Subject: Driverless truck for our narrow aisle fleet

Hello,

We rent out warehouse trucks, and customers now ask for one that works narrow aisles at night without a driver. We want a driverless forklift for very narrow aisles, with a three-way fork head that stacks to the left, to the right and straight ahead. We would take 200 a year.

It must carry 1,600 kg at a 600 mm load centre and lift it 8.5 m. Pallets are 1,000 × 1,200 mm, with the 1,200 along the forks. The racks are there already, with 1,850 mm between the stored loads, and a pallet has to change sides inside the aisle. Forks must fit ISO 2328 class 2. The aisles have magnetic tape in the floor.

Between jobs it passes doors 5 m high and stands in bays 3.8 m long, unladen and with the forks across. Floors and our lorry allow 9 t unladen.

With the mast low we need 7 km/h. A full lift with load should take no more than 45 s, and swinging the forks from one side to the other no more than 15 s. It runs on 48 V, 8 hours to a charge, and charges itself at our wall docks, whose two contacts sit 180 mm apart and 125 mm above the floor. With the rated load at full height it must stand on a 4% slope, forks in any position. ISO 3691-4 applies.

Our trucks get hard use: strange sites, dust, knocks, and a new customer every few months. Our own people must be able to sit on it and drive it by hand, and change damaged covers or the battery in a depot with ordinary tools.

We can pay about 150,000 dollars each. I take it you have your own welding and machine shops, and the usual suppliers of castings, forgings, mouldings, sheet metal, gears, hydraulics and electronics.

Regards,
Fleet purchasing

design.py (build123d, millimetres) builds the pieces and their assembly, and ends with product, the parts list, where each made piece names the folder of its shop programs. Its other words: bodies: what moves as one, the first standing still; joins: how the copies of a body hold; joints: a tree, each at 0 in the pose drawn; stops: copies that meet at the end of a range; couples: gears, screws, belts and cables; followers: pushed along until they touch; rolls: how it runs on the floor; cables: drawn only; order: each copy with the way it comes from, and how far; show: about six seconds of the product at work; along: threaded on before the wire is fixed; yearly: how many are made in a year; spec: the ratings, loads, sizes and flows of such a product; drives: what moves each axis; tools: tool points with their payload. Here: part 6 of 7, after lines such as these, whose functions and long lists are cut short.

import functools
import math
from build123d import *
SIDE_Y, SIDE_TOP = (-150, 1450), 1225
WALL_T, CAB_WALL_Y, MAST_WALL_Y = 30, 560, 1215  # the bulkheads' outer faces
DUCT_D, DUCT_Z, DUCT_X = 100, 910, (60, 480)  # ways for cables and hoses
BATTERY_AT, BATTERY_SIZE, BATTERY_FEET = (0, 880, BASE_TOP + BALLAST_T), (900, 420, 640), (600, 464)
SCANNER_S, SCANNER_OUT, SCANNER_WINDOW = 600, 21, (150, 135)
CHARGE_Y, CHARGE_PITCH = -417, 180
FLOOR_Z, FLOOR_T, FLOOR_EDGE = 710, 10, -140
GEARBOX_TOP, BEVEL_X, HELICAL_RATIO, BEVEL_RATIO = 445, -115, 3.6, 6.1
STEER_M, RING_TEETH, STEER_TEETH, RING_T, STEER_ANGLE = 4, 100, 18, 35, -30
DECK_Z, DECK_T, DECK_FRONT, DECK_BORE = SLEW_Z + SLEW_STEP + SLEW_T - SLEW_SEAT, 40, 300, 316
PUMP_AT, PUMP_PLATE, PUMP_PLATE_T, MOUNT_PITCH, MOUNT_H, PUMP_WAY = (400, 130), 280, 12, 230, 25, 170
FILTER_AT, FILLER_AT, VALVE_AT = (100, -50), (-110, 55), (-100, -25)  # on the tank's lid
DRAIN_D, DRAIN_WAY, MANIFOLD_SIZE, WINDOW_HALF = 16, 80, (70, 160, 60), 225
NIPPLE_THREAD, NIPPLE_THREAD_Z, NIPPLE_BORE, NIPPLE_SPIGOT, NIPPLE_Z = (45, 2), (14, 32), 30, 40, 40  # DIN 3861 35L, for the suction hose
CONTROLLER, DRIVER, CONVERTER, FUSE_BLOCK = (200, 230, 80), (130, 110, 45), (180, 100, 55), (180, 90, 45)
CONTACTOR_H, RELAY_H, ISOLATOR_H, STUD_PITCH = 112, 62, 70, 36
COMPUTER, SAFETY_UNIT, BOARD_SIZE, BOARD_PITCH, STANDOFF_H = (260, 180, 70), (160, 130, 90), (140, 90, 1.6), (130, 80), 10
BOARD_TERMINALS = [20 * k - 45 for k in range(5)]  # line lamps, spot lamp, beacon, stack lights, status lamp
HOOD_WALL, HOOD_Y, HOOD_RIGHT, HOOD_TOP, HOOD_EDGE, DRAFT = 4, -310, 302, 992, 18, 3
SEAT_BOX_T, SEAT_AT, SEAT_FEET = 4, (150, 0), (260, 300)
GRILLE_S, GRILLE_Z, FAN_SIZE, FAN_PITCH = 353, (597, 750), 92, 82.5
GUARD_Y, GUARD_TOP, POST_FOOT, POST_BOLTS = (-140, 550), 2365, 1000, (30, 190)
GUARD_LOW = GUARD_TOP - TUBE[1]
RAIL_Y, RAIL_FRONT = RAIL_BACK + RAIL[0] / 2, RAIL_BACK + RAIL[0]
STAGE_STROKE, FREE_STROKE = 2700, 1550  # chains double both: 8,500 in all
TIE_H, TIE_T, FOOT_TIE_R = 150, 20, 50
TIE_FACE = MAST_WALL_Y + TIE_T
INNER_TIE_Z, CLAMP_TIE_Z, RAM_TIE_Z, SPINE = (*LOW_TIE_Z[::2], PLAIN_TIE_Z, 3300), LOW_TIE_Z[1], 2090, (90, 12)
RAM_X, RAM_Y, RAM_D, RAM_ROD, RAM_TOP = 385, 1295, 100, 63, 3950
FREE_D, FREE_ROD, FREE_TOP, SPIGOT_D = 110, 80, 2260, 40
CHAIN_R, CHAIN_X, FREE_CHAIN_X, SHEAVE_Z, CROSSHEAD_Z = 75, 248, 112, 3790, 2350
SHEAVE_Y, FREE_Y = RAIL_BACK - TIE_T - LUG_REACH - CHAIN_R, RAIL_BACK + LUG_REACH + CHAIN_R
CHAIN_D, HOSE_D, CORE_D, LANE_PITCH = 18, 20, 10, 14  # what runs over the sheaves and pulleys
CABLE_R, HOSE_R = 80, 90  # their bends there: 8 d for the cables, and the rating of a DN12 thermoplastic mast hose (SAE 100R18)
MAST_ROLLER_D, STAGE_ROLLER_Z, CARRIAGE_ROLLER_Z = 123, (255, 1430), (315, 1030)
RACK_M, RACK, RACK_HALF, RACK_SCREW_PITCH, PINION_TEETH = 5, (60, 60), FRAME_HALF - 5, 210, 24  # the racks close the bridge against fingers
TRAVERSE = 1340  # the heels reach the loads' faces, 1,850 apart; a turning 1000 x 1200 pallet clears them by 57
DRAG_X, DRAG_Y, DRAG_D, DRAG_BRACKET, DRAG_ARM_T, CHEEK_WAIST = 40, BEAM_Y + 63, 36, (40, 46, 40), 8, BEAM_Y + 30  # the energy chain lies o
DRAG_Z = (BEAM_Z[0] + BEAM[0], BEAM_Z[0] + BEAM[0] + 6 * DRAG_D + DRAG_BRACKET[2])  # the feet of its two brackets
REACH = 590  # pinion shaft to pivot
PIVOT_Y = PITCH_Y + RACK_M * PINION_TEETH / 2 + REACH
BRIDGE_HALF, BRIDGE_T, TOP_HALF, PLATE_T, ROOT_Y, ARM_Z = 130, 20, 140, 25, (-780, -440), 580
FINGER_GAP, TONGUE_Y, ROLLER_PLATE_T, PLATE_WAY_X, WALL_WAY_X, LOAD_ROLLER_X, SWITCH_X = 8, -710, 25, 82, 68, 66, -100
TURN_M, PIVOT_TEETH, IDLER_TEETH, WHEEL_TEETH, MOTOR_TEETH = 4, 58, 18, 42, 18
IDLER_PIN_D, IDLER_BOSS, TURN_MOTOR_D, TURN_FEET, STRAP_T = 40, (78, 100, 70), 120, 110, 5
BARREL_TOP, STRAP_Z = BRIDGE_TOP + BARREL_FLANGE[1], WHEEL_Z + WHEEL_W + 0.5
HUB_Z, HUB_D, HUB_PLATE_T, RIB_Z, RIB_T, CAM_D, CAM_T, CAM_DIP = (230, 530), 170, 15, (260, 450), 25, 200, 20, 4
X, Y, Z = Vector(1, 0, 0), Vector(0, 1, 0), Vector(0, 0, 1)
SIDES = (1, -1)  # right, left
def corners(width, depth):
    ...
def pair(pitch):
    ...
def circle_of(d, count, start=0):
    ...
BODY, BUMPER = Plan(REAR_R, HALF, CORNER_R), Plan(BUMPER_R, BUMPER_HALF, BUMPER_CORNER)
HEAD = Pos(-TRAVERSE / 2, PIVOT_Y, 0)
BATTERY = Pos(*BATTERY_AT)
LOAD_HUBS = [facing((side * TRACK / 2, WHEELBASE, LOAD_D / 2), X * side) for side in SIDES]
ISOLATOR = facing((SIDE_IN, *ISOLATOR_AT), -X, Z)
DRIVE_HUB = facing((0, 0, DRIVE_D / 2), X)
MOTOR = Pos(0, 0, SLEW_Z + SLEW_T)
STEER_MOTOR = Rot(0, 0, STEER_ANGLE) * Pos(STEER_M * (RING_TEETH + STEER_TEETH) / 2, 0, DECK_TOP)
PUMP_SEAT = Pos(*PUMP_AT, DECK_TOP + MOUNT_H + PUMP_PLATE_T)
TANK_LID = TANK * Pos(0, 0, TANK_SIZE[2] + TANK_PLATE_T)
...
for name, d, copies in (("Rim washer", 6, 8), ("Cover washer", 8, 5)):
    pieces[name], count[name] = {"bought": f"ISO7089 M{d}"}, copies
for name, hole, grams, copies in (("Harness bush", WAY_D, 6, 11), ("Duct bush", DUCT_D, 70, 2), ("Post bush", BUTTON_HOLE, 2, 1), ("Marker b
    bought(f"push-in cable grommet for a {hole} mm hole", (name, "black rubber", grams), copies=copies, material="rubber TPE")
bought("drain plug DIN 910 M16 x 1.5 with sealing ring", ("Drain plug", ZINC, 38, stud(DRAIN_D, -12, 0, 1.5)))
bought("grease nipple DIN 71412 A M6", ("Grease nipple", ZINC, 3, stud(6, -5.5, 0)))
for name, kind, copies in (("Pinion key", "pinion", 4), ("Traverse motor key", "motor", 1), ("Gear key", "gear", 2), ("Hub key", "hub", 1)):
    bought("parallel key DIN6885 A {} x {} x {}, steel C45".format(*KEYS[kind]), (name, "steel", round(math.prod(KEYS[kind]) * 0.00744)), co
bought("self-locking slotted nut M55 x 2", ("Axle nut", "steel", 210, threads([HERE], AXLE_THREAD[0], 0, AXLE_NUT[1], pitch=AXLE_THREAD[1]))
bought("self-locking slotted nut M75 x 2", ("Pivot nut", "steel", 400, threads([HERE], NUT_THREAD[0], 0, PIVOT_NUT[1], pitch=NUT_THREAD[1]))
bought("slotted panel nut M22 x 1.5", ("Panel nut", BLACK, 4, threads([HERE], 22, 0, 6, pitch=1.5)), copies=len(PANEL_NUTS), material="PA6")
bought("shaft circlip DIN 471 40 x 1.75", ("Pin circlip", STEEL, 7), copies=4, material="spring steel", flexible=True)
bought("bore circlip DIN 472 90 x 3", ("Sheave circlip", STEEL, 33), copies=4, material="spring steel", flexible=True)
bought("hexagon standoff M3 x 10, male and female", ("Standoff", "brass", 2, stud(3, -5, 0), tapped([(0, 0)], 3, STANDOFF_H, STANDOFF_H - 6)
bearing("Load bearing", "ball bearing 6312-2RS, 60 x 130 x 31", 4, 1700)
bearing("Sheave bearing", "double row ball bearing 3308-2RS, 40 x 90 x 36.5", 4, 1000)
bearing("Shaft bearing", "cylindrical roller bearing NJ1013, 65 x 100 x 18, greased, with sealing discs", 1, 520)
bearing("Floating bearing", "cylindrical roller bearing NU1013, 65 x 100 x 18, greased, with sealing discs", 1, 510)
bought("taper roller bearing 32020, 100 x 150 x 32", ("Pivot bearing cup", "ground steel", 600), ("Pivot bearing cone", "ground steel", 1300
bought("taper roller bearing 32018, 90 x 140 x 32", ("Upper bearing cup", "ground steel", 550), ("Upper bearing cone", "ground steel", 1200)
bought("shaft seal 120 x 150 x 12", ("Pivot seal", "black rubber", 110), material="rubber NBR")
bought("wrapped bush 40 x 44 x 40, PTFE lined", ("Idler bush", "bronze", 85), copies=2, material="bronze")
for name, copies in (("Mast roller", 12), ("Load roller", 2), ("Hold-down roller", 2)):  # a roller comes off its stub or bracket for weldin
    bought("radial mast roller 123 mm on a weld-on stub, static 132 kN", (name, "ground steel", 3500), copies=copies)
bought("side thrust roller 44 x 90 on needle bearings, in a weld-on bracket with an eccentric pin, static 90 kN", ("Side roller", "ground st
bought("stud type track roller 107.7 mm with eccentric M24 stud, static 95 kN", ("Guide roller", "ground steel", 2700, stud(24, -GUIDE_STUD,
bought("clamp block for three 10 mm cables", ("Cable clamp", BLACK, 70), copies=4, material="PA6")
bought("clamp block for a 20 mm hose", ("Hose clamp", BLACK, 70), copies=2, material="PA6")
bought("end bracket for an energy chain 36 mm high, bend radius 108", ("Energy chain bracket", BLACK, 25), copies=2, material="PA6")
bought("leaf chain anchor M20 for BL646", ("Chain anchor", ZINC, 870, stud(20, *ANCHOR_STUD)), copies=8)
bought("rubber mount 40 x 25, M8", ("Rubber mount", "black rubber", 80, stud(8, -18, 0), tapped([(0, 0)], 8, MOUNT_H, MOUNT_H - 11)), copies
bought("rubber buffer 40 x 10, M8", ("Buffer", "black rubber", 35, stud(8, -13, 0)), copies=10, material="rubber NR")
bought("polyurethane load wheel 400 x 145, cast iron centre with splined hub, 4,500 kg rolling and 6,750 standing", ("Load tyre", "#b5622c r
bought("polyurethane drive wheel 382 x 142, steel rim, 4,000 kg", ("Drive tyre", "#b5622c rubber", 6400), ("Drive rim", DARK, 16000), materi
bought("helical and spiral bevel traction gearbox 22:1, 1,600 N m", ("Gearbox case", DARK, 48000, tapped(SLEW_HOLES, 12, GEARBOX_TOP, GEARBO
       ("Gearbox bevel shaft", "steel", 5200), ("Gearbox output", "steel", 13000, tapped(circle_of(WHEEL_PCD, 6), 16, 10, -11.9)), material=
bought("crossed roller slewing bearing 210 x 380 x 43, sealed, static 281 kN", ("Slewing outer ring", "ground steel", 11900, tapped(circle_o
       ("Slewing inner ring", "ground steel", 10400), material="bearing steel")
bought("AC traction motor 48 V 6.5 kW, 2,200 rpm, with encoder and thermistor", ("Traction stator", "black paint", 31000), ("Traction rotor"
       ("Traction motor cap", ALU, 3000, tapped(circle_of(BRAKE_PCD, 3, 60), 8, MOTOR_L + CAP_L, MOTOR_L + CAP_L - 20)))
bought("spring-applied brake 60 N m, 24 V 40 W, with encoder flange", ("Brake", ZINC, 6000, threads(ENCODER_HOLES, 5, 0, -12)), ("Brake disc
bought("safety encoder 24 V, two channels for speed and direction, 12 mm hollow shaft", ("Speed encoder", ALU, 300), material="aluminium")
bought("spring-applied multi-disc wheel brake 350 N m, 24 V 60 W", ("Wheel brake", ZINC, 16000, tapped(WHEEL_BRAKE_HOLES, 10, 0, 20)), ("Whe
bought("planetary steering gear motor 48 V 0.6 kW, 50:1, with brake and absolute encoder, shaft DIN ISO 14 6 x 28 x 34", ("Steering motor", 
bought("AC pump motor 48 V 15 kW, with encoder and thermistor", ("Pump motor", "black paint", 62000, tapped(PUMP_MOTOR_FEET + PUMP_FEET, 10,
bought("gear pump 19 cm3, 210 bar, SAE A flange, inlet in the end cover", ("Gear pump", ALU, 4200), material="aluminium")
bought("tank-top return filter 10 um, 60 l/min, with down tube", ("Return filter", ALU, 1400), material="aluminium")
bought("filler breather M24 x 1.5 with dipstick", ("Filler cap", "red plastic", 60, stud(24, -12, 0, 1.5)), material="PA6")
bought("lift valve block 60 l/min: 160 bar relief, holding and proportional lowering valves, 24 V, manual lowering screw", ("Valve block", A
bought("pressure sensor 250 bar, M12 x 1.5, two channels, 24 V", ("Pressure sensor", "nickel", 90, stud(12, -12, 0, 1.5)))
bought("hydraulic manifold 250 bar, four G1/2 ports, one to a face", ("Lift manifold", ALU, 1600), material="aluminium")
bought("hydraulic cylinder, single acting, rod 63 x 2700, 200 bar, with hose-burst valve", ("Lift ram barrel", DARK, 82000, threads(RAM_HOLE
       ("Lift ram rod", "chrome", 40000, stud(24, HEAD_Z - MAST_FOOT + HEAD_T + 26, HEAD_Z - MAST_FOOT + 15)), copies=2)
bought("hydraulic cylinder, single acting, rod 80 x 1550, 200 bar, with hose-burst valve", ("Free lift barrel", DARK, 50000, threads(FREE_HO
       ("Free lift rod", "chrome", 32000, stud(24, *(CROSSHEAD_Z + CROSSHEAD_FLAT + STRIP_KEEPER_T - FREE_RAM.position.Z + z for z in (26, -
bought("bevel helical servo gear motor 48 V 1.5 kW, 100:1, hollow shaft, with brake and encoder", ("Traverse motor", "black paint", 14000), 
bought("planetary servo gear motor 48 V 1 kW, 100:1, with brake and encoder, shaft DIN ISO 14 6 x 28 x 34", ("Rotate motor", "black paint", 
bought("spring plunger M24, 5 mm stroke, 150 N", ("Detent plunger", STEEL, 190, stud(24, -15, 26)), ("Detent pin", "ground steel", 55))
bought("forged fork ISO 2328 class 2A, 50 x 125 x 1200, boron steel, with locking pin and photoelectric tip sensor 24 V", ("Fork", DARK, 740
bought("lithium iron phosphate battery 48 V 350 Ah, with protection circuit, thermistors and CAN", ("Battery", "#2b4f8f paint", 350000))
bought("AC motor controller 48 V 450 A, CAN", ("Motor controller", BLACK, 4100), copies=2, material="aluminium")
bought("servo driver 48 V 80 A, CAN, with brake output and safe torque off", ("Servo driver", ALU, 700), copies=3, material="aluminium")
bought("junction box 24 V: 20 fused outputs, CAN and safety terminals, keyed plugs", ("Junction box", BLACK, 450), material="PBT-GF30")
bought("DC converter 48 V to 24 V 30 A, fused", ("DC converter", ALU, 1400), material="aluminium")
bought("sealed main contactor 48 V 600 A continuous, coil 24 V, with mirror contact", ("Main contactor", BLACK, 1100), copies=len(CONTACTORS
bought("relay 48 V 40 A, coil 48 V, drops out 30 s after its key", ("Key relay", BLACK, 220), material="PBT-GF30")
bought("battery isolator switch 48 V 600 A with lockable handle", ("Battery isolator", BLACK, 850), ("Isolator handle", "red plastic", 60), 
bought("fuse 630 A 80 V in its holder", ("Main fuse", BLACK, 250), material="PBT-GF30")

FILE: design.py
bought("charging contactor 48 V 200 A, coil 24 V", ("Charging contactor", BLACK, 900), material="PBT-GF30")
bought("fuse block 80 V: 200 A, 100 A, 40 A and 25 A", ("Branch fuses", BLACK, 600), material="PBT-GF30")
bought("navigation computer 24 V 40 W, 2 CAN, 4 Ethernet, Wi-Fi on two antenna sockets, inertial unit", ("Navigation computer", ALU, 2200), material="aluminium")
bought("two-channel safety controller 24 V 6 W, with speed monitor, CANopen Safety and relay outputs", ("Safety controller", "yellow plastic", 600), material="PC")
bought("safety laser scanner 24 V 7 W", ("Safety scanner", BLACK, 800, tapped(SCANNER_FEET, 6, 0, 11)), ("Safety scanner top", "#9a9ca3 plastic", 300), copies=3, material="aluminium")
bought("safety contact strip 20 x 12", ("Contact strip", "black rubber", 350), copies=2, material="rubber EPDM")
bought("charging contact 48 V 150 A, two poles", ("Charging block", BLACK, 450, tapped(pair(CHARGE_PITCH), 6, 0, 11)), material="PA6")
bought("charging contact 48 V 150 A, two poles", ("Charging plate", "copper", 25), copies=2, material="copper")
bought("magnetic tape sensor 24 V 2 W, CAN", ("Tape reader", BLACK, 350), material="aluminium")
bought("two-track gear tooth switch M12 x 1, 105 long, 24 V", ("Steering switch", "nickel", 60, stud(12, -DECK_T, 0, 1)), material="brass")
bought("inductive proximity switch M12 x 1, 50 long, range 4 mm, 24 V", ("Traverse switch", "nickel", 30, stud(12, -PLATE_T, 0, 1)), material="brass")
bought("axial fan 92 x 92 x 25, 24 V 4 W", ("Fan", BLACK, 110, tapped(corners(FAN_PITCH, FAN_PITCH), 4, 0, 25)), copies=2, material="PBT-GF30")
bought("operator seat with slides, belt and seat switch", ("Seat base", "black paint", 6500, tapped(corners(*SEAT_FEET), 8, 0, 16)), ("Seat", "#17181c plastic", 7000), ("Belt buckle", "#f0600f plastic", 90))
bought("moulded shoulder pad 480 x 290 x 85", ("Shoulder pad", "#2c2c2e plastic", 1200), material="foam")
bought("pedal unit 24 V: presence, brake and accelerator", ("Pedals", BLACK, 3200, tapped(PEDAL_FEET, 6, 0, 14)))
STEM = stud(22, -14, 0, 1.5)
bought("latching mushroom stop switch for a 22.3 mm hole, two forced-break contacts", ("Stop button", "red plastic", 55, STEM), copies=4, material="PA6")
bought("yellow backing disc 70 mm, 22.3 mm hole", ("Stop plate", "yellow plastic", 9), copies=4, material="PVC")
bought("steering input unit 24 V with 210 mm wheel", ("Steering wheel", BLACK, 1300, STEM), material="PA6")
bought("panel key switch 22 mm, 3 positions: off, manual, automatic, with a 48 V contact", ("Key switch", "chrome", 70, STEM), material="PA6")
bought("panel joystick 22 mm, two axes, 24 V", ("Joystick", BLACK, 150, STEM), material="PA6")
bought("touch display 7 inch 24 V 8 W on a stem", ("Display", BLACK, 1100, STEM), material="ABS")
bought("signal lamp 22 mm, LED, 24 V", ("Status lamp", "white plastic", 20, STEM), material="PC")
bought("Wi-Fi puck antenna 2.4 and 5 GHz for a 22.3 mm hole", ("Antenna", BLACK, 120, STEM), copies=len(ANTENNAS), material="ASA")
bought("3D camera 24 V 8 W", ("Camera", "#24384a paint", 300), material="aluminium")
bought("blue LED line lamp 24 V 10 W on a swivel foot", ("Line lamp", "#3a48ff plastic", 400), copies=2, material="aluminium")
bought("blue LED spot lamp 24 V 10 W on a swivel foot", ("Spot lamp", "#3a48ff plastic", 550), material="aluminium")
bought("amber LED marker lamp 24 V 1 W", ("Marker lamp", "#ff8a1e plastic", 70), copies=2, material="PC")
bought("photoelectric pallet switch 24 V", ("Pallet switch", BLACK, 80), material="ABS")
bought("3D pallet camera 24 V 8 W, CAN", ("Fork camera", "#24384a paint", 300), material="aluminium")
bought("sensor hub 24 V, four ports, CAN", ("Sensor hub", BLACK, 150), material="PBT-GF30")
bought("slack chain switch with roller lever, two forced-break contacts", ("Chain switch", "yellow plastic", 260), copies=2, material="PA6")
bought("16-line lidar 102 x 78, 24 V 12 W", ("Lidar", "#8d8f96 paint", 1000, tapped(LIDAR_FEET, 6, 0, 13)), material="aluminium")
bought("amber LED beacon with sounder 24 V 6 W", ("Beacon", BLACK, 300, tapped(UNIT_FEET, 6, 0, 13)), ("Beacon dome", "#ffa01e plastic", 150), material="PC")
bought("three-tier LED stack light 24 V 3 W on a wall foot", ("Stack light", "#c9c9c9 plastic", 200), ("Green tier", "#27c46a plastic", 50), ("Amber tier", "#d98a1e plastic", 50), ("Red tier", "#b3261a plastic", 50), copies=2, material="PC")
bought("navigation laser scanner with amber lamp 24 V 8 W", ("Mast top sensor", BLACK, 800, tapped(UNIT_FEET, 6, 0, 13)), ("Mast top lamp", "#ff8a1e plastic", 60), material="PC")
bought("rack code reader 24 V 5 W", ("Code reader", BLACK, 900, tapped(UNIT_FEET, 6, 0, 13)), material="aluminium")
bought("draw-wire encoder 10 m, 24 V, two channels, CANopen Safety", ("Height encoder", ALU, 2100), material="aluminium")
bought("inductive safety switch 24 V, range 8 mm, two outputs", ("Height switch", "yellow plastic", 60), copies=len(HEIGHT_SWITCHES), material="PBT-GF30")

bought("contactless angle sensor 24 V, two channels, CANopen Safety", ("Angle sensor", BLACK, 90), material="aluminium")
pieces["Sensor magnet"], count["Sensor magnet"] = {"bought": "MAGNET 20x4"}, 1


def copies(*names):
    """Copies by name: "Rack" is all of them, "Rack 2" one, "Mast roller 5-8" a run."""
    found = []
    for name in names:
        piece, _, numbers = name.rpartition(" ")
        if name in count:
            piece, numbers = name, f"1-{count[name]}"
        first, _, last = numbers.partition("-")
        found += [f"{piece}-{k}" for k in range(int(first), int(last or first) + 1)]
    return found


def join(how, hub, *others):
    """One copy with each of the others."""
    return [[*copies(hub), other, how] for other in copies(*others)]


def paired(how, first, second):
    return [[a, b, how] for a, b in zip(copies(first), copies(second), strict=True)]


def across(how, first, *others):
    return [[a, b, how] for a in copies(first) for b in copies(*others)]


def put(way, travel, *names):
    """A step for each copy; a list of names is a bought unit, whose parts go in together."""
    units = [unit for name in names for unit in (zip(*map(copies, name)) if isinstance(name, list) else [[name]] if name[0] == "@" else zip(copies(name)))]
    return [{"put": list(unit), "from": way, "travel": travel} for unit in units]


def put_along(places, travel, name, way=1):
    """Each copy comes along the z of its place."""
    return [{**step, "from": Plane(place).z_dir * way} for step, place in zip(put(Z, travel, name), places, strict=True)]


def carry(moves, *names):
    """Pieces that come round corners; the moves lead from their place outward."""
    return [{"put": step["put"], "path": moves} for step in put(Z, 0, *names)]


def drive_in(*sets):
    return [step for screws in sets for step in put_along(screws.places, screws.length + 5, screws.name)]


def drive_run(screws, first, last):
    return put_along(screws.places[first - 1:last], screws.length + 5, f"{screws.name} {first}-{last}")


def reach_in(screws, room, via):
    """Screws that a hand brings in by the points in via."""
    steps = []
    for name, place in zip(copies(screws.name), screws.places):
        way = [place.position, (place * Pos(0, 0, room)).position, *map(Vector, via)]
        steps.append({"put": [name], "path": [b - a for a, b in zip(way, way[1:])]})
    return steps


def group(name, *steps):
    return [{"group": name, "steps": [step for run in steps for step in run]}]


def rings(name):
    return [f"{name.rstrip(' -0123456789')} {ring} ring{name[len(name.rstrip(' -0123456789')):]}" for ring in ("outer", "inner")]


def anchors(run):
    return [f"{name} {run}" for name in ("Chain lug", "Chain anchor", "Anchor nut", "Anchor locknut")]


bodies = {  # the rings of the mast and traverse rollers and the cable and hose pulleys turn, but are listed with what carries them
    "chassis": [],
    "right load wheel": copies("Load tyre 1", "Load wheel centre 1", "Load bearing outer ring 1-2", "Wheel brake discs 1"),
    "left load wheel": copies("Load tyre 2", "Load wheel centre 2", "Load bearing outer ring 3-4", "Wheel brake discs 2"),
    "drive unit": copies("Gearbox case", "Ring gear", "Slewing inner ring", "Traction stator", "Traction motor cap", "Drive unit screw", "Traction motor screw", "Brake", "Brake screw", "Speed encoder", "Speed encoder screw"),
    "drive wheel": copies("Drive tyre", "Drive rim", "Wheel bolt", "Gearbox output"),
    "bevel shaft": copies("Gearbox bevel shaft"),
    "traction rotor": copies("Traction rotor", "Gearbox input", "Brake disc"),
    "steering pinion": copies("Steering shaft", "Steering pinion", "End washer 1", "Steering pinion screw"),
    "middle mast": copies("Stage rail 1-2", "Middle tie", "Middle tie arm", "Middle yoke", "Middle diagonal", "Mast head", "Sheave hanger", "Mast roller 1-4", "Lift ram rod", "Rod nut 1-2", "Sheave bearing inner ring 1-2", "Sheave spacer 1-2", "Sheave spacer 5-6",
                          "Cable pulley 1", "Hose pulley", "Sheave pin", "Pin circlip 1-2", "Chain keeper", "Hose keeper", "Side roller 1-4", "Rail cap 1-2", "Rail cap screw 1-6", "Buffer 7-8"),
    "inner mast": copies("Stage rail 3-4", "Inner tie", "Inner top tie", "Clamp tie", "Ram tie", "Mast spine", "Inner foot", "Mast roller 5-8", "Side roller 5-8", *anchors("3-6"), "Free lift barrel", "Free lift ram screw",
                         "Rail cap 3-4", "Rail cap screw 7-12", "Buffer 9-10", "Cable clamp 2-3", "Hose clamp 2", "Clamp screw 3-6", "Clamp screw 11-12"),
    "crosshead": copies("Free lift rod", "Crosshead", "Crosshead keeper", "Rod nut 3", "Sheave bearing inner ring 3-4", "Sheave spacer 3-4", "Sheave spacer 7-8", "Cable pulley 2", "Pin circlip 3-4"),
    **{f"sheave {k}": copies(f"Chain sheave {k}", f"Sheave bearing outer ring {k}", f"Sheave circlip {k}") for k in range(1, 5)},
    "carriage": copies("Carriage cheek", "Cheek tie", "Lower beam", "Upper beam", "Lower track", "Upper track", "Rack", "Rack screw", "Rack dowel", "Switch target", "End plate", "End plate screw", "Buffer 1-4", "Marker lamp", "Marker screw",
                       "Marker bush", "Mast roller 9-12", "Side roller 9-12", *anchors("7-8"), "Chain switch 2", "Chain switch screw 3-4", "Clamp stand", "Cable clamp 4", "Clamp screw 7-8",
                       "Energy chain bracket 1", "Energy chain screw 1-2"),
    "bridge": copies("Bridge side", "Bridge wall", "Bridge foot", "Bridge root plate", "Gear plate", "Bridge floor", "Detent block", "Cover post", "Head cover", "Cover washer 3-5", "Head cover screw", "Guide roller", "Roller nut",
                     "Servo driver 2-3", "Head driver screw", "Traverse switch", "Shaft bearing outer ring", "Floating bearing outer ring", "Bearing cartridge", "Traverse motor", "Traverse motor screw", "Pivot housing", "Pivot housing screw",
                     "Pivot bearing cup", "Upper bearing cup", "Pivot seal", "Idler pin", "Rotate motor", "Rotate motor screw", "Sensor strap", "Strap screw", "Angle sensor", "Angle sensor screw", "Detent plunger",
                     "Idler boss", "Roller plate", "Roller plate screw", "Load roller", "Hold-down roller", "Energy chain arm", "Energy chain bracket 2", "Energy chain screw 3-4", "Turn stop", "Buffer 5-6", "Harness bush 8-11", "Grease nipple",
                     "Driver hatch", "Driver hatch screw"),
    "pinion shaft": copies("Pinion shaft", "Pinion key", "Traverse motor key", "Traverse pinion", "Shaft bearing inner ring", "Floating bearing inner ring", "Traverse motor sleeve"),
    "idler": copies("Stepped idler", "Idler bush"),
    "rotate pinion": copies("Rotate motor shaft", "Rotate pinion", "End washer 2", "Rotate pinion screw"),
    "detent": copies("Detent pin"),
    "carrier": copies("Pivot shaft", "Pivot bearing cone", "Upper bearing cone", "Hub key", "Gear key", "Pivot gear", "Pivot nut", "Sensor magnet", "Carrier hub", "Carrier rib", "Carrier back", "Carrier face", "Detent cam", "Cam screw",
                      "Hub plate", "Hub screw", "Pallet switch", "Pallet switch screw", "Fork camera", "Sensor hub", "Fork sensor screw",
                      "Fork", "Fork pin", "Fork tip sensor", "Fork stop screw"),  # a fork slides along the face once its captive, sprung pin is lifted
}

joins = [  # welds are MAG fillets of 10 at most, ground flush where a flank, cover or side plate lies on them; the braces' eyes are bevelled butts
    *join("weld", "Base plate", "Right side plate", "Left side plate", "Cab bulkhead", "Mast bulkhead", "Leg plate"),
    *join("weld", "Right side plate", "Cab bulkhead", "Mast bulkhead", "Drive deck", "Leg plate 1", "Leg web 1", "Right skirt", "Bumper shelf", "Ledge 3"),
    *join("weld", "Left side plate", "Cab bulkhead", "Mast bulkhead", "Drive deck", "Leg plate 2", "Leg web 2", "Left skirt", "Bumper shelf", "Ledge 1", "Step band", "Console shelf"),
    *paired("weld", "Leg cover", "Leg web"), *paired("weld", "Leg cover", "Fender"), *paired("weld", "Leg plate", "Fender"),
    *join("weld", "Bumper shelf", "Right skirt", "Left skirt", "Centre skirt", "Bumper rail"), *join("weld", "Step tread", "Step band", "Step riser"),
    *join("weld", "Step riser", "Drive deck"), *join("weld", "Step band", "Left skirt"), *join("weld", "Cab bulkhead", "Ledge 2"),
    *join("weld", "Tank front", "Tank floor", "Tank lid"), *join("weld", "Tank back", "Tank floor", "Tank lid", "Tank front", "Suction nipple"),
    *across("weld", "Guard side beam", "Guard cross beam", "Guard slat", "Roof plate"), *paired("weld", "Guard side beam", "Guard ear"),
    *join("weld", "Guard side beam 1", "Guard post 1-2"), *join("weld", "Guard side beam 2", "Guard post 3-4"), *join("weld", "Guard post 2", "Guard ear 1"), *join("weld", "Guard post 4", "Guard ear 2"),
    *[j for k in range(1, 5) for j in join("weld", f"Guard post {k}", f"Post sleeve {2 * k - 1}-{2 * k}")], *join("weld", "Mast brace 1", "Brace eye 1-2"), *join("weld", "Mast brace 2", "Brace eye 3-4"),
    *join("weld", "Sensor housing", "Housing end", "Lidar post"), *join("weld", "Lidar post", "Lidar plate"),
    *across("weld", "Mast rail", "Mast foot", "Foot tie", "Waist tie"), *join("weld", "Mast foot", "Foot tie"), *paired("weld", "Mast rail", "Mast ear"), *paired("weld", "Mast rail", "Stop bracket"),
    *join("weld", "Mast rail 1", "Tie arm 1-3", "Top tie arm 1"), *join("weld", "Mast rail 2", "Tie arm 4-6", "Top tie arm 2"), *join("weld", "Top tie", "Top tie arm"),
    *[j for k, tie in enumerate(("Outer tie", "Plain tie", "Anchor tie"), 1) for j in join("weld", tie, f"Tie arm {k}", f"Tie arm {k + 3}")],
    *across("weld", "Lower mast post", "Plain tie", "Anchor tie"), *across("weld", "Upper mast post", "Anchor tie", "Top tie"),
    *join("weld", "Mast rail 1", "Reader bracket"), *join("weld", "Top tie", "Top sensor bracket"), *join("weld", "Anchor tie", "Chain lug 1-2"),
    *[j for k in range(count["Middle tie arm"]) for j in join("weld", f"Middle tie arm {k + 1}", f"Middle tie {k // 2 + 1}", f"Stage rail {k % 2 + 1}")],
    *across("weld", "Middle yoke", "Stage rail 1-2"), *paired("weld", "Middle yoke", "Middle diagonal"), *join("weld", "Middle tie 1", "Middle diagonal"),
    *join("weld", "Mast head", "Middle tie 5", "Sheave hanger", "Chain keeper", "Hose keeper"),
    *across("weld", "Stage rail 3-4", "Inner tie", "Inner top tie", "Clamp tie", "Ram tie", "Inner foot"), *join("weld", "Mast spine", "Ram tie", "Inner tie 3-4", "Inner top tie"),
    *join("weld", "Inner tie 1", "Chain lug 3-4"), *join("weld", "Ram tie", "Chain lug 5-6"),
    *[j for k, plate in enumerate([f"Stage rail {n}" for n in range(1, 5)] + ["Carriage cheek 1", "Carriage cheek 2"]) for kind in ("Mast", "Side") for j in join("weld", plate, f"{kind} roller {2 * k + 1}-{2 * k + 2}")],
    *across("weld", "Carriage cheek", "Cheek tie", "Lower beam", "Upper beam"), *join("weld", "Lower beam", "Lower track", "Chain lug 7-8", "Clamp stand"), *join("weld", "Upper beam", "Upper track"),
    *join("weld", "Roller plate", "Load roller", "Hold-down roller", "Energy chain arm"),
    *across("weld", "Bridge side", "Bridge wall", "Bridge foot", "Bridge root plate", "Gear plate", "Bridge floor"), *join("weld", "Bridge floor", "Detent block", "Turn stop"),
    *join("weld", "Gear plate", "Bridge root plate", "Idler boss", "Cover post 1-2"), *join("weld", "Bridge root plate", "Cover post 3"),
    *across("weld", "Carrier rib", "Carrier hub", "Carrier back"), *join("weld", "Carrier back", "Carrier face"),
    *join("glue", "Bumper rail", "Contact strip"), *join("glue", "Right side plate", "Shoulder pad"), *join("glue", "Pivot shaft", "Sensor magnet"),
    *join("press", "Load wheel centre 1", "Load bearing outer ring 1-2"), *join("press", "Load wheel centre 2", "Load bearing outer ring 3-4"),
    # the grommets snap in behind a rubber lip that is not drawn
    *join("press", "Cab bulkhead", "Duct bush"), *join("press", "Upper beam", "Marker bush"),
    *[j for k, plate in enumerate(("Roller plate", "Bridge wall", "Gear plate", "Bridge floor"), 8) for j in join("press", plate, f"Harness bush {k}")],
    *join("press", "Seat box", "Harness bush 1-2"), *join("press", "Cab floor", "Harness bush 3-4"), *join("press", "Console shelf", "Harness bush 5"), *join("press", "Roof plate", "Harness bush 6-7", "Housing dowel"),
    *join("press", "Sensor housing", "Post bush"), *join("press", "Guard cross beam 1", "Lead bush 1"), *paired("press", "Guard side beam", "Lead bush 2-3"),
    *join("press", "Sheave pin 1", "Sheave hanger 2"), *join("press", "Sheave pin 2", "Sheave hanger 3"),
    *paired("press", "Chain sheave", "Sheave bearing outer ring"), *join("press", "Lower track", "Rack dowel 1-2"), *join("press", "Upper track", "Rack dowel 3-4"), *join("press", "Base plate", "Mast dowel"),
    *join("press", "Traction rotor", "Gearbox input", "Brake disc"), *paired("press", "Load wheel centre", "Wheel brake discs"),  # splines
    *join("press", "Pinion shaft", "Shaft bearing inner ring", "Floating bearing inner ring", "Traverse pinion"), *join("press", "Bridge foot", "Shaft bearing outer ring"), *join("press", "Bearing cartridge", "Floating bearing outer ring"),
    *join("press", "Pivot housing", "Pivot bearing cup", "Upper bearing cup", "Pivot seal"), *join("press", "Pivot shaft", "Pivot bearing cone"), *join("press", "Idler boss", "Idler pin"), *join("press", "Stepped idler", "Idler bush"),
]


def joint(name, kind, on, moves, place, axis, limits=None):
    return {"name": name, "type": kind, "on": on, "moves": moves, "at": place.position, "axis": axis, **({"range": limits} if limits else {})}


joints = [
    joint("steer", "hinge", "chassis", "drive unit", MOTOR, Z, [-90, 90]),
    joint("travel", "hinge", "drive unit", "drive wheel", DRIVE_HUB, -X),
    joint("bevel shaft", "hinge", "drive unit", "bevel shaft", BEVEL * Pos(0, 0, HELICAL_Z[0]), Z),
    joint("traction rotor", "hinge", "drive unit", "traction rotor", MOTOR, Z),
    joint("steering pinion", "hinge", "chassis", "steering pinion", STEER_MOTOR, Z),
    joint("right load wheel", "hinge", "chassis", "right load wheel", LOAD_HUBS[0], -X),
    joint("left load wheel", "hinge", "chassis", "left load wheel", LOAD_HUBS[1], -X),
    joint("main lift", "slide", "chassis", "middle mast", Pos(0, RAIL_Y, STAGE_ROLLER_Z[1]), Z, [0, STAGE_STROKE]),
    joint("inner mast", "slide", "middle mast", "inner mast", Pos(0, RAIL_Y, STAGE_ROLLER_Z[1]), Z, [0, STAGE_STROKE]),
    joint("free lift", "slide", "inner mast", "crosshead", Pos(0, FREE_Y, FREE_TOP), Z, [0, FREE_STROKE]),
    joint("carriage", "slide", "inner mast", "carriage", Pos(0, RAIL_Y, CARRIAGE_ROLLER_Z[1]), Z, [0, 2 * FREE_STROKE]),
    *[joint(f"sheave {k}", "hinge", "middle mast" if k < 3 else "crosshead", f"sheave {k}", SHEAVES[k - 1], X) for k in range(1, 5)],  # their chains turn them
    joint("traverse", "slide", "carriage", "bridge", HEAD * GUIDES[2], X, [0, TRAVERSE]),
    joint("pinion shaft", "hinge", "bridge", "pinion shaft", HEAD * SHAFT_BEARINGS[1], Z),
    joint("rotate", "hinge", "bridge", "carrier", HEAD * PIVOT_BEARINGS[0], Z, [0, 180]),
    joint("idler", "hinge", "bridge", "idler", HEAD * IDLER * Pos(0, 0, GEAR_TOP), Z),
    joint("rotate pinion", "hinge", "bridge", "rotate pinion", HEAD * TURN_PINION, Z),
    joint("detent", "slide", "bridge", "detent", HEAD * DETENT, -Y, [0, CAM_DIP + 1]),
]


def couple(follows, drive, ratio, follower, driver, **words):
    return {"follows": follows, "drive": drive, "ratio": ratio, "between": copies(follower, driver), **words}


couples = [
    couple("bevel shaft", "travel", BEVEL_RATIO, "Gearbox bevel shaft", "Gearbox output", unit=True),
    couple("traction rotor", "bevel shaft", -HELICAL_RATIO, "Gearbox input", "Gearbox bevel shaft", unit=True),
    couple("steering pinion", "steer", -RING_TEETH / STEER_TEETH, "Steering pinion", "Ring gear"),
    {"follows": "inner mast", "drive": "main lift", "ratio": 1, "cable": True},  # pulled by the leaf chains
    {"follows": "carriage", "drive": "free lift", "ratio": 2, "cable": True},
    *[couple("pinion shaft", "traverse", -math.degrees(2 / (RACK_M * PINION_TEETH)), f"Traverse pinion {k}", f"Rack {k}") for k in (2, 1)],  # the two meshes keep the bridge upright
    couple("idler", "rotate", -PIVOT_TEETH / IDLER_TEETH, "Stepped idler", "Pivot gear"),
    couple("rotate pinion", "idler", -WHEEL_TEETH / MOTOR_TEETH, "Rotate pinion", "Stepped idler"),
]


def fit_rollers(first):
    return [step for kind in ("Mast", "Side") for step in put_along(MAST_ROLLERS[first - 1:first + 3], 60, f"{kind} roller {first}-{first + 3}")]


def cap_rails(*numbers):
    """Once what runs in them is in."""
    return [step for k in numbers for step in group(f"rail cap {k}", put(Z, 100, f"Rail cap {k}"), put(-Z, 30, f"Buffer {k + 6}")) + put(Z, 60, f"@rail cap {k}") + drive_run(RAIL_CAP_SCREWS, 3 * k - 2, 3 * k)]


def fit_anchors(run):
    return [*put(Z, 30, f"Anchor locknut {run}"), *put(Z, 110, f"Chain anchor {run}"), *put(-Z, 75, f"Anchor nut {run}")]


def sheave_group(k):
    way = Plane(SHEAVES[k - 1]).z_dir
    inside = put(-way, 40, f"Sheave spacer {k + 4}") if k < 3 else []
    return group(f"sheave {k}", put(Z, 100, f"Chain sheave {k}"), put(way, 60, rings(f"Sheave bearing {k}"), f"Sheave circlip {k}", f"Sheave spacer {k}"), inside)


def load_wheel(k):
    out, (first, second) = Plane(LOAD_HUBS[k - 1]).z_dir, (2 * k - 1, 2 * k)
    return [*group(f"load wheel {k}", put(Z, 100, [f"Load tyre {k}", f"Load wheel centre {k}"]), put(-out, 60, rings(f"Load bearing {first}"), f"Wheel collar {k}"),
                   put(out, 140, f"Wheel spacer {k}", rings(f"Load bearing {second}")), put(-out, 100, [f"Wheel brake {k}", f"Wheel brake discs {k}"])),
            *put(-Z, 420, f"@load wheel {k}"), *put(out, 300, f"Load axle {k}"), *put(-out, 30, f"Axle nut {k}")]


DESK_UP = Plane(DESK).z_dir
order = [
    # the chassis is welded, and stays on stands until its wheels are in
    *put(Z, 100, "Base plate"), *put(X, 100, "Right side plate"), *put(-X, 100, "Left side plate"), *put(Z, 1200, "Cab bulkhead", "Mast bulkhead", "Drive deck", "Leg plate"),
    *put(Y, 100, "Leg web"), *put(X, 100, "Leg cover 1"), *put(-X, 100, "Leg cover 2"), *put(Z, 200, "Fender"), *put(Z, 600, "Ledge", "Console shelf"), *put(Z, 60, "Mast dowel"),
    *put(-Y, 400, "Step riser", "Step tread", "Right skirt", "Left skirt", "Centre skirt", "Step band", "Bumper shelf", "Bumper rail"),
    *load_wheel(1), *load_wheel(2), *drive_in(WHEEL_BRAKE_SCREWS), *put(-Z, 50, "Tip shim", "Tip foot"), *drive_in(TIP_SCREWS),
    # electrics, tank and pump
    *group("panel", put(Z, 100, "Controller panel"), put(-Y, 150, "Motor controller", "Servo driver 1", "Junction box", "DC converter", "Key relay", "Main contactor", "Charging contactor"), drive_in(CONTROLLER_SCREWS, MODULE_SCREWS)),
    *carry([-Y * 45, X * 260, Z * 1100], "@panel"), *reach_in(PANEL_SCREWS, 160, [(0, 390, 400), (0, 390, 1400)]), *put(-Y, 60, "Tape reader", "Main fuse", "Branch fuses"), *drive_in(TAPE_SCREWS, FUSE_SCREWS),
    *group("tank", put(Z, 100, "Tank floor"), put(Y, 150, "Tank front"), put(-Y, 150, "Tank back", "Suction nipple"), put(Z, 100, "Tank lid"), put(-Z, 30, "Drain plug")), *put(Z, 1150, "@tank"), *drive_in(TANK_SCREWS),

    *put(Z, 700, "Return filter", "Filler cap", "Valve block"), *drive_in(FILTER_SCREWS, VALVE_SCREWS), *put(Z, 30, "Pressure sensor"), *put(Y, 60, "Duct bush"),
    *group("pump unit", put(Z, 100, ["Pump motor", "Pump motor cap"]), put(-Z, 50, "Pump plate", "Gear pump"), drive_in(PUMP_MOTOR_SCREWS, PUMP_SCREWS)),
    *put(Z, 60, "Rubber mount"), *carry([Z * 140, -X * 40, Z * 700], "@pump unit"), *drive_in(MOUNT_SCREWS),
    # drive and steering
    # the brake's hub goes on at the bench, with the rotor's lower end standing on the anvil, so that no bearing takes the force
    *group("traction motor", put(Z, 100, ["Traction rotor", "Traction stator", "Traction motor cap"]), put(Z, 90, ["Brake", "Brake disc"]), drive_in(BRAKE_SCREWS)),
    *group("drive unit", put(Z, 100, ["Gearbox case", "Gearbox input", "Gearbox bevel shaft", "Gearbox output"]), put(X, 250, ["Drive tyre", "Drive rim"]), drive_in(WHEEL_BOLTS),
           put(Z, 100, "Ring gear", ["Slewing outer ring", "Slewing inner ring"]), drive_in(DRIVE_SCREWS), put(Z, 100, "@traction motor"), drive_in(MOTOR_SCREWS),
           put(Z, 40, "Speed encoder"), drive_in(ENCODER_SCREWS)),
    *put(-Z, 900, "@drive unit"), *drive_in(SLEW_SCREWS),
    *group("steering drive", put(Z, 100, ["Steering motor", "Steering shaft"]), put(-Z, 50, "Steering pinion", "End washer 1"), drive_in(STEER_END_SCREW)),
    *put(Z, 800, "@steering drive", "Steering switch"), *drive_in(STEER_SCREWS),
    # the mast is built beside the truck
    *group("outer mast", put(Z, 100, "Mast foot", "Mast rail"), put(-Y, 300, "Foot tie", "Waist tie", "Tie arm", "Top tie arm", "Outer tie", "Plain tie", "Anchor tie", "Top tie", "Lower mast post", "Upper mast post"),
           put(Y, 100, "Chain lug 1-2"), put(X, 100, "Mast ear 1", "Reader bracket", "Stop bracket 1"), put(-X, 100, "Mast ear 2", "Stop bracket 2"), put(Z, 100, "Top sensor bracket"), fit_anchors("1-2"),
           *[carry([Z * 25, X * -side * 30, Y * 600], [f"Lift ram barrel {k}", f"Lift ram rod {k}"]) for k, side in enumerate(SIDES, 1)],
           put(-Y, 130, "Ram screw"), put(Y, 100, "Chain switch 1"), drive_run(SLACK_SCREWS, 1, 2), put(Z, 50, "Height switch"), drive_in(HEIGHT_SCREWS),
           put(Y, 100, "Cable clamp 1", "Hose clamp 1"), drive_run(CLAMP_SCREWS, 1, 2), drive_run(CLAMP_SCREWS, 9, 10),
           put_along(FRONT_STOPS, 60, "Stop plate 3-4"), put_along(FRONT_STOPS, 60, "Stop button 3-4"), put_along(FRONT_STOPS, 60, "Panel nut 8-9", -1)),
    *group("middle mast", put(Z, 100, "Middle yoke 1"), put(Y, 200, "Stage rail 1-2"), put(-Y, 200, "Middle yoke 2", "Middle tie arm", "Middle tie", "Middle diagonal", "Mast head"),
           put(-Z, 100, "Sheave hanger", "Chain keeper", "Hose keeper"), fit_rollers(1)),
    *group("inner mast", put(Z, 100, "Inner foot"), put(X, 100, "Stage rail 3"), put(-X, 100, "Stage rail 4"), put(-Y, 100, "Inner tie", "Inner top tie", "Clamp tie", "Ram tie", "Chain lug 3-4"), put(Y, 200, "Mast spine", "Chain lug 5-6"),
           fit_rollers(5), fit_anchors("3-6"), carry([Z * 19, Y * 250], ["Free lift barrel", "Free lift rod"]), drive_in(FREE_RAM_SCREWS),
           put(-Y, 100, "Cable clamp 2", "Hose clamp 2"), put(Y, 100, "Cable clamp 3"), drive_run(CLAMP_SCREWS, 3, 6), drive_run(CLAMP_SCREWS, 11, 12)),
    *group("carriage", put(Z, 100, "Lower beam"), put(-Y, 200, "Carriage cheek"), put(Y, 200, "Cheek tie", "Upper beam", "Lower track", "Upper track"), put(-Y, 100, "Chain lug 7-8"), put(Z, 100, "Clamp stand"), fit_rollers(9),
           fit_anchors("7-8"), carry([Z * 5, Y * 100], "Rack 1"), carry([-Z * 5, Y * 100], "Rack 2"), put_along(DOWELS, 80, "Rack dowel"), drive_in(RACK_SCREWS, TARGET_SCREWS),
           put(-Y, 100, "Chain switch 2"), drive_run(SLACK_SCREWS, 3, 4), put(-Y, 100, "Cable clamp 4"), drive_run(CLAMP_SCREWS, 7, 8), put(Z, 50, "Energy chain bracket 1"), drive_run(DRAG_SCREWS, 1, 2)),
    *put(Z, 4200, "@outer mast"), *reach_in(MAST_BOLTS, 80, [(0, 900, 700), (0, 900, 1500)]), *drive_in(FOOT_BOLTS), *put(Y, 100, "Lift manifold"), *drive_in(MANIFOLD_SCREWS),
    *put(Z, 4200, "@middle mast"), *put(Z, 60, "Rod nut 1-2"), *put(Z, 4200, "@inner mast", "@carriage"), *cap_rails(1, 2, 3, 4),
    *sheave_group(1), *sheave_group(2), *sheave_group(3), *sheave_group(4),
    *put(-Y, 300, "@sheave 1", "@sheave 2"), *put(-Y, 300, "Cable pulley 1", "Hose pulley"),
    *put_along(SHEAVES[:2], 140, "Sheave pin", -1), *put_along(SHEAVES[:2], 20, "Pin circlip 1-2"),
    *group("crosshead", put(Z, 100, "Crosshead"), put(X, 140, "@sheave 3", "Sheave spacer 7-8", "Cable pulley 2", "Pin circlip 3"), put(-X, 120, "@sheave 4", "Pin circlip 4")),
    *carry([Z * 100, Y * 250], "@crosshead", "Crosshead keeper"), *put(Z, 60, "Rod nut 3"),
    *put(Z, 200, ["Mast top sensor", "Mast top lamp"], "Code reader"), *drive_in(MAST_UNIT_SCREWS), *put(Y, 200, "Height encoder", ["Safety scanner 3", "Safety scanner top 3"]), *drive_in(WIRE_SCREWS, SCANNER_SCREWS),
    *put(Z, 1200, "Ballast slab", "Battery"), *drive_in(BATTERY_BOLTS),
    *put(-X, 80, "Battery isolator"), *reach_in(ISOLATOR_SCREWS, 160, [(0, BATTERY_AT[1], SIDE_TOP), (0, BATTERY_AT[1], 1500)]), *put(X, 30, "Isolator handle"),
    # the head
    *group("carrier", put(Z, 100, "Carrier hub"), put(-Z, 100, "Carrier rib 1"), put(Z, 100, "Carrier rib 2"), put(X, 100, "Carrier back", "Carrier face"),
           put(-Y, 200, ["Fork 2", "Fork tip sensor 2"]), put(Y, 200, ["Fork 1", "Fork tip sensor 1"]), put(Z, 70, "Fork pin", "Detent cam"), put(X, 40, "Pallet switch", "Fork camera"), put(-X, 40, "Sensor hub"),
           drive_in(CAM_SCREWS, PALLET_SCREWS, FORK_SENSOR_SCREWS, FORK_STOPS)),
    *group("roller plate", put(Z, 100, "Roller plate"), put(-Y, 60, "Load roller", "Hold-down roller", "Energy chain arm", "Harness bush 8"), put(-Z, 50, "Energy chain bracket 2"), drive_run(DRAG_SCREWS, 3, 4)),
    *group("pivot shaft", put(Z, 100, "Pivot shaft"), put(Z, 660, "Pivot bearing cone")),
    *[step for k, side in enumerate(SIDES, 1) for step in group(f"driver {k}", put(Z, 100, f"Driver hatch {k}"), put(X * -side, 60, f"Servo driver {k + 1}"), drive_run(DRIVER_SCREWS, 4 * k - 3, 4 * k))],
    *group("idler", put(Z, 100, "Stepped idler"), put(-Z, 60, "Idler bush 1"), put(Z, 60, "Idler bush 2")),
    *group("bridge", put(Z, 100, "Bridge foot", "Bridge wall", "Bridge side"), put(Y, 100, "Bridge floor"), put(-Z, 100, "Detent block", "Turn stop"), put(Z, 100, "Bridge root plate", "Gear plate", "Cover post"), put(-Z, 40, "Idler boss"),
           put_along(TURN_BUFFERS, 30, "Buffer 5-6"), put_along(GUIDES, 60, "Guide roller"), put_along(GUIDES, 40, "Roller nut", -1), put(Z, 80, "Traverse switch"),
           put(-Y, 40, "@roller plate"), put_along(HEAD_WAYS[1:], 20, "Harness bush 9-11"), drive_in(ROLLER_PLATE_SCREWS),
           put(Z, 560, "Pivot housing"), drive_in(BARREL_SCREWS), put(Y, 20, "Grease nipple"), put(Z, 130, "Idler pin"), put(-Z, 80, "Pivot bearing cup"), put(Z, 60, "Upper bearing cup"), put(-Z, 700, "@pivot shaft"), put(-Z, 380, "Pivot seal"),
           put(Z, 170, "Upper bearing cone"), put(X, 150, "Gear key 1", "Hub key"), put(-X, 150, "Gear key 2"), put(Z, 140, "Pivot gear", "Pivot nut", "Sensor magnet"),
           put(Z, 400, ["Rotate motor", "Rotate motor shaft"]), drive_in(TURN_SCREWS), put(Z, 120, "@idler"), put(Z, 60, "Rotate pinion", "End washer 2"), drive_in(TURN_END_SCREW),
           put(Z, 60, "Sensor strap", "Angle sensor"), drive_in(STRAP_SCREWS, SENSOR_SCREWS), put(X, 80, "@driver 1"), put(-X, 80, "@driver 2"), drive_in(BAY_SCREWS),
           put(-Z, 400, "@carrier", "Hub plate"), drive_in(HUB_SCREWS), put(-Y, 80, ["Detent plunger", "Detent pin"])),
    *put(-X, 400, "@bridge"),
    *group("pinion shaft", put(Z, 100, "Pinion shaft"), put(-Y, 50, "Pinion key 1-2"), put(Y, 50, "Pinion key 3-4"), put(-Z, 150, "Traverse pinion 1", rings("Shaft bearing")), put(Z, 290, "Traverse pinion 2", rings("Floating bearing")),
           put(-Y, 50, "Traverse motor key")),
    *put(Z, 700, "@pinion shaft"), *put(Z, 160, "Bearing cartridge", ["Traverse motor", "Traverse motor sleeve"]), *drive_in(CARTRIDGE_SCREWS), *put(Z, 250, "Head cover", "Cover washer 3-5"), *drive_in(COVER_SCREWS),
    *[step for k, side in enumerate(SIDES, 1) for step in group(f"end {k}", put(Z, 100, f"End plate {k}"), put(X * -side, 30, f"Buffer {2 * k - 1}-{2 * k}")) + put(X * side, 100, f"@end {k}")],
    *put(-Y, 20, "Marker bush", "Marker lamp"), *drive_in(END_SCREWS, MARKER_SCREWS),
    # cab, guard, covers and sensors
    *put(-Y, 400, "Contact strip"), *put_along([BODY.place(side * SCANNER_S, 0) for side in SIDES], 150, ["Safety scanner 1-2", "Safety scanner top 1-2"]),
    {"put": copies("Charging block", "Charging plate"), "from": -Y, "travel": 100}, *drive_in(SHELF_SCREWS),
    *group("floor", put(Z, 100, "Cab floor", "Harness bush 3", "Pedals"), put(-Z, 30, "Harness bush 4"), drive_in(PEDAL_SCREWS)), *carry([Z * 10, -Y * 900], "@floor"), *drive_in(FLOOR_SCREWS),
    *carry([Z * 300, -Y * 1100], "Floor hatch"), *reach_in(HATCH_SCREWS, 100, [(-250, 300, HOOD_TOP), (-250, -700, HOOD_TOP)]),
    *put(Z, 200, "Battery lid", "Rim washer 1-4"), *drive_in(LID_SCREWS), *put(X, 50, "Battery door 1"), *put(-X, 50, "Battery door 2"), *drive_in(DOOR_SCREWS),
    *group("guard", put(Z, 100, "Guard side beam 1"), put(-X, 100, "Guard slat", "Guard cross beam", "Guard side beam 2"), put(-Z, 100, "Guard post"), put(X, 100, "Guard ear 1"), put(-X, 100, "Guard ear 2"), put(Z, 100, "Roof plate"),
           put_along(GUARD_BOLTS.places, 60, "Post sleeve"), put(Z, 30, "Housing dowel", "Harness bush 6-7"), put_along(BEAM_BUSHES, 15, "Lead bush")),
    *put(Z, 700, "@guard"), *reach_in(GUARD_BOLTS, 100, [(0, 100, POST_FOOT), (0, -600, POST_FOOT)]),
    *[step for k in (1, 2) for step in group(f"brace {k}", put(BRACE_FACE, 100, f"Mast brace {k}", f"Brace eye {2 * k - 1}-{2 * k}")) + put(BRACE_FACE, 100, f"@brace {k}")],
    *drive_in(BRACE_BOLTS), *put(-BRACE_FACE, 40, "Brace nut"),
    *group("seat", put(Z, 100, "Seat box", "Harness bush 1-2", ["Seat base", "Seat", "Belt buckle"]), drive_in(SEAT_SCREWS)), *carry([Z * 5, -Y * 1100], "@seat"), *drive_in(SEAT_BOX_SCREWS),
    *carry([Z * 650, -X * 150, -Y * 1100], "Service lid"), *reach_in(SERVICE_SCREWS, 650, [(0, 300, 1700), (0, -700, 1700)]), *put(Z, 300, "Shoulder pad"),
    *group("console", put(Z, 100, "Console"), put(-Z, 180, "Desk plate"), put(DESK_UP, 80, "Key switch", "Display", "Stop plate 2", "Stop button 2", "Joystick", "Steering wheel"), put(-DESK_UP, 60, "Panel nut 2-6")),
    *put(Z, 200, "Harness bush 5", "@console", "Rim washer 5-8"), *drive_in(CONSOLE_SCREWS),
    *group("hood", put(Z, 100, "Hood"), put(-Y, 80, "Stop plate 1", "Stop button 1"), put(Y, 60, "Panel nut 1")), *put(-Y, 200, "@hood", "Cover washer 1-2"), *drive_in(HOOD_SCREWS),
    *group("right flank", put(Z, 100, "Right flank"), put_along(FANS, 60, "Fan"), drive_in(FAN_SCREWS)), *put(-Y, 1000, "@right flank", "Left flank"), *drive_in(FLANK_SCREWS, LAP_SCREW, STEP_SCREW),
    *put(Z, 100, "Navigation computer", "Safety controller", "Standoff", "Lamp board"), *drive_in(COMPUTER_SCREWS, BOARD_SCREWS),
    *group("housing", put(Z, 100, "Sensor housing"), put(X, 50, "Housing end 1"), put(-X, 50, "Housing end 2"), put(Z, 100, "Lidar post", "Lidar plate", "Lidar", ["Beacon", "Beacon dome"]), put(-Z, 30, "Post bush"), drive_in(LIDAR_SCREWS, BEACON_SCREWS),
           put(-Y, 80, "Spot lamp", "Status lamp"), put(Y, 60, "Panel nut 7"), put(Z, 60, "Antenna"), put(-Z, 60, "Panel nut 10-11"),
           put_along(STACKS, 60, ["Stack light", "Green tier", "Amber tier", "Red tier"]), drive_in(SPOT_SCREWS, STACK_SCREWS)),
    *carry([Z * 110, -Y * 700], "@housing"), *drive_in(HOUSING_SCREWS), *put(Y, 50, "Housing door"), *drive_in(HOUSING_DOOR_SCREWS),
    *put(-Y, 60, "Camera"), *put_along(LINE_LAMPS, 80, "Line lamp"), *drive_in(CAMERA_SCREWS, LINE_LAMP_SCREWS),
]

# ======== Chains, hoses and cables
# Hose ends, lugs, clips and edge sleeves are left out, and the energy chain is drawn as a round sleeve

LEAD_D, POWER_D, PHASE_D, TRUNK_D, SUPPLY_D, BUS_D = 6, 18, 14, 20, 11, 8
BLACK_LEAD, RED_LEAD, ORANGE_LEAD = "black rubber", "red plastic", "orange plastic"


def on(place, x=0, y=0, z=0):
    return (place * Pos(x, y, z)).position


def cable(d, *runs, finish=BLACK_LEAD):
    """A run is a list of corners, after its body's name if that isn't the chassis, and its bend radius if that isn't 3 d; the cable hangs free between runs."""
    through = []
    for run in runs:
        body = next((p for p in run if isinstance(p, str)), "chassis")
        radius = next((p for p in run if isinstance(p, (int, float))), 3 * d)
        points = [Vector(p) for p in run if isinstance(p, (tuple, Vector))]
        stations = [(points[0], points[1] - points[0])]
        for a, corner, b in zip(points, points[1:], points[2:]):
            come, go = corner - a, b - corner
            back = min(radius * math.tan(math.radians(come.get_angle(go) / 2)), (corner - stations[-1][0]).length, go.length * (1 if b is points[-1] else 0.5))
            stations += [(corner - come.normalized() * back, come), (corner + go.normalized() * back, go)]
        for point, way in stations + [(points[-1], points[-1] - points[-2])]:
            if not through or (point - through[-1][1]).length > 1:
                through.append([body, point, way.normalized()])
    return {"d": d, "finish": finish, "through": through}


def plug(place, size, x=0, room=50):
    """Out of a module's plug."""
    return [on(place, x, 21 - size[1] / 2, size[2] + z) for z in (0, room)]


def terminal(place, x, y, top, room=70):
    """Off a stud."""
    return [on(place, x, y, top + z) for z in (0, room)]


def phase(controller, k, room=70):
    """Off a motor controller's stud: 0 plus, 1 minus, 2 to 4 the phases."""
    return terminal(CONTROLLERS[controller], 30 * (k - 2), CONTROLLER[1] / 2 - 30, CONTROLLER[2], room)


def back(points):
    return points[::-1]


def over(sheave, body, x, r):
    """Half a turn over a sheave or a pulley, from the rear to the front."""
    _, y, z = sheave.position
    return [body, r, (x, y - r, z), (x, y - r, z + r), (x, y + r, z + r), (x, y + r, z)]


def anchor(k, body):
    return [body, on(LUGS[k], z=ANCHOR_TOP), on(LUGS[k], z=ANCHOR_TOP + 20)]


def to_junction(k):
    """The last stretch of the k-th lead into the junction box."""
    return back(plug(JUNCTION, DRIVER, 3 * k - 18, 60 + 7 * k))


def to_mast(k):
    """The k-th lead through both bulkheads, round the battery so that this lifts out."""
    (tier, row), rear = divmod(k, 7), CAB_WALL_Y - 215
    wall, front, out = DUCT_X[1] + 5 + 13 * tier, MAST_WALL_Y - WALL_T - 20 + 10 * tier, LANE_X + LANE_PITCH * (1 - k)
    return [(x, y, DUCT_Z + 11 * (row - 3)) for x, y in ((DUCT_X[0], rear), (wall, rear), (wall, front), (out, front), (out, TIE_FACE - 7 if k > 2 else SHEAVE_Y - CABLE_R))]


def branch(k, room=70):
    """Off the fuse block's studs: 0 battery in, 1 switched in, 2 minus, 3 to the charging contactor, 4 to the key relay."""
    return terminal(BRANCH_FUSES, 30 * (2 - k), FUSE_BLOCK[1] / 2 - 30, FUSE_BLOCK[2], room)


def poles(place, top, *rooms):
    """Off the two studs of a contactor, a relay or the isolator: in, out."""
    return [terminal(place, x, y, top, room) for (x, y), room in zip(pair(STUD_PITCH), rooms)]


def driver_stud(place, pole, room=40):
    """Off a servo driver's plus (1) or minus (-1) stud."""
    return terminal(place, 15 * pole, DRIVER[1] / 2 - 30, DRIVER[2], room)


def head(x, y, z):
    return on(HEAD, x, y, z)


def board_plug(k):
    """Level into the k-th of the lamp board's terminals."""
    return [on(BOARD, BOARD_TERMINALS[k], -BOARD_SIZE[1] / 2 - y, 7) for y in (40, 0)]


PUMP, TRACTION = 1, 0
FUSE_IN, FUSE_OUT = terminal(FUSE, 31, 0, 50, 100), terminal(FUSE, -31, 0, 50, 125)
(CONTACTOR_IN, LINK_IN), (LINK_OUT, CONTACTOR_OUT) = (poles(contactor, CONTACTOR_H, *rooms) for contactor, rooms in zip(CONTACTORS, ((63, 56), (56, 80))))
CHARGE_IN, CHARGE_OUT = poles(CHARGE_CONTACTOR, CONTACTOR_H, 50, 75)
RELAY_IN, RELAY_OUT = poles(KEY_RELAY, RELAY_H, 110, 50)
ISOLATOR_IN, ISOLATOR_OUT = poles(ISOLATOR, ISOLATOR_H, 440, 405)
TRAVERSE_DRIVER, ROTATE_DRIVER = (HEAD * place for place in HEAD_DRIVERS)
POLES = [[on(BATTERY, x, -y, BATTERY_SIZE[2] + 25) for y in (150, 200)] + [(x, CAB_WALL_Y + 60, DUCT_Z - 22)] for x in (45, 75)]
UNDER_FLOOR, UNDER_SEAT, CROSSING = FLOOR_Z - 45, HOOD_TOP - 50, DECK_FRONT + 17  # heights, and the gap ahead of the deck
UNDER_SLATS, IN_HOUSING = GUARD_LOW - 8, ROOF_TOP + 170
TANK_TOP, PORT_Z = TANK_LID.position.Z, PUMP_SEAT.position.Z - 105
LOOP_TURN, DRAG_MID, LEAD_DROP, OVER_STRAP = CLAMP_TIE_Z - 60, DRAG_BRACKET[2] / 2, DRAG_X + DRAG_BRACKET[0] + 30, STRAP_Z + STRAP_T + 9

chains = [cable(CHAIN_D, anchor(k, "chassis"), over(SHEAVES[k], "middle mast", side * CHAIN_X, CHAIN_R), back(anchor(2 + k, "inner mast")), finish=STEEL) for k, side in enumerate(SIDES)]  # leaf chain BL646
chains += [cable(CHAIN_D, anchor(4 + k, "inner mast"), over(SHEAVES[2 + k], "crosshead", side * FREE_CHAIN_X, CHAIN_R), back(anchor(6 + k, "carriage")), finish=STEEL) for k, side in enumerate(SIDES)]

HOSE_Y, HOSE_WALL, HOSE_FRONT = SHEAVE_Y - HOSE_R, DUCT_X[1] - 15, MAST_WALL_Y - WALL_T - 65
PORT = HOSE_Y - MAST_WALL_Y  # of the manifold's outlets, from its foot

RAM_INLETS = [on(ram, -side * (RAM_D / 2 + 16), 0, RAM_PORT) for ram, side in zip(RAMS, SIDES)]
FREE_INLET = on(FREE_RAM, -FREE_D / 2 - 16, 0, FREE_PORT)
hoses = [
    cable(42, [on(NIPPLE, z=NIPPLE_THREAD_Z[1]), (*PUMP_AT, NIPPLE.position.Z), on(PUMP_SEAT, z=-150)]),  # suction, 1.3 m/s
    cable(HOSE_D, [on(PUMP_SEAT, 0, -66, -105), on(PUMP_SEAT, 0, -135, -105), (240, -5, PORT_Z), (240, CROSSING, PORT_Z - 60), (240, CROSSING, TANK_TOP + 36), on(VALVE, -17, -45, 36)]),  # pressure
    cable(18, [on(VALVE, 55, FILTER_AT[1] - VALVE_AT[1], 34), on(FILTER, -52, 0, 34)], finish=ZINC),  # return: steel tube between two 18L cutting ring unions
    cable(HOSE_D, [HOSE_R, *[on(VALVE, x, 30, 45) for x in (55, 130)], (HOSE_WALL, CAB_WALL_Y - 90, DUCT_Z), *[(x, HOSE_FRONT, DUCT_Z) for x in (HOSE_WALL, -LANE_X)], on(MANIFOLD)]),  # to the manifold, round the battery
    cable(HOSE_D, [HOSE_R, on(MANIFOLD, -MANIFOLD_SIZE[0] / 2, -55, PORT), (LANE_X, HOSE_Y, DUCT_Z - 55), (LANE_X, RAM_Y, RAM_INLETS[0].Z), RAM_INLETS[0]]),
    cable(HOSE_D, [HOSE_R, *[on(MANIFOLD, 0, y, PORT) for y in (-MANIFOLD_SIZE[1] / 2, -200)], (-LANE_X, RAM_Y, RAM_INLETS[1].Z), RAM_INLETS[1]]),
    cable(HOSE_D, [on(MANIFOLD, 0, MANIFOLD_SIZE[1] / 2, PORT), (-LANE_X, HOSE_Y, SIDE_TOP)], over(SHEAVES[1], "middle mast", -LANE_X, HOSE_R),
          ["inner mast", HOSE_R, *[(-LANE_X, SHEAVE_Y + HOSE_R, CLAMP_TIE_Z + z) for z in (TIE_H, -50)], (-LANE_X, FREE_Y, FREE_INLET.Z + 90), (-LANE_X, FREE_Y, FREE_INLET.Z), FREE_INLET]),
]


def drag_end(k, x, y=0):
    """In line with the energy chain's fixed (0) or moving (1) bracket."""
    return on((DRAG_ENDS[0], HEAD * DRAG_ENDS[1])[k], x, y * SIDES[k], DRAG_MID)


def to_head(k, *start):
    """From the carriage through the energy chain into the arm: three cores side by side to the traverse driver, and three thin leads that lie on them to the rotate driver."""
    tier, row = divmod(k, 3)
    lane, up, clear_of = (11 - 4 * tier) * (row - 1), Z * 9 * tier, -DRAG_BRACKET[0]
    way, inside = on(HEAD * PLATE_WAY, *circle_of(18 + 8 * tier, 3, 90 + 60 * tier)[row]), PIVOT_Y + ROOT_Y[1] + (15 + 7 * row if tier else 35)
    end = plug(ROTATE_DRIVER, DRIVER, 8 + 9 * row, 25) if tier else driver_stud(TRAVERSE_DRIVER, SIDES[row]) if row < 2 else plug(TRAVERSE_DRIVER, DRIVER, 40, 55)
    return (["carriage", *start, Vector(start[-1][0], DRAG_Y + lane, DRAG_Z[0] + DRAG_MID) + up, drag_end(0, clear_of, lane) + up],
            ["bridge", drag_end(1, clear_of, lane) - up, *[(way.X, y, way.Z) for y in (DRAG_Y + lane, PIVOT_Y - REACH)],
             *[(way.X + WALL_WAY_X - PLATE_WAY_X, y, way.Z) for y in (PIVOT_Y + ROOT_Y[1] - 50, inside)], *[(end[1].X, inside, way.Z)] * tier, (end[1].X, end[1].Y, way.Z - 35), *back(end)])
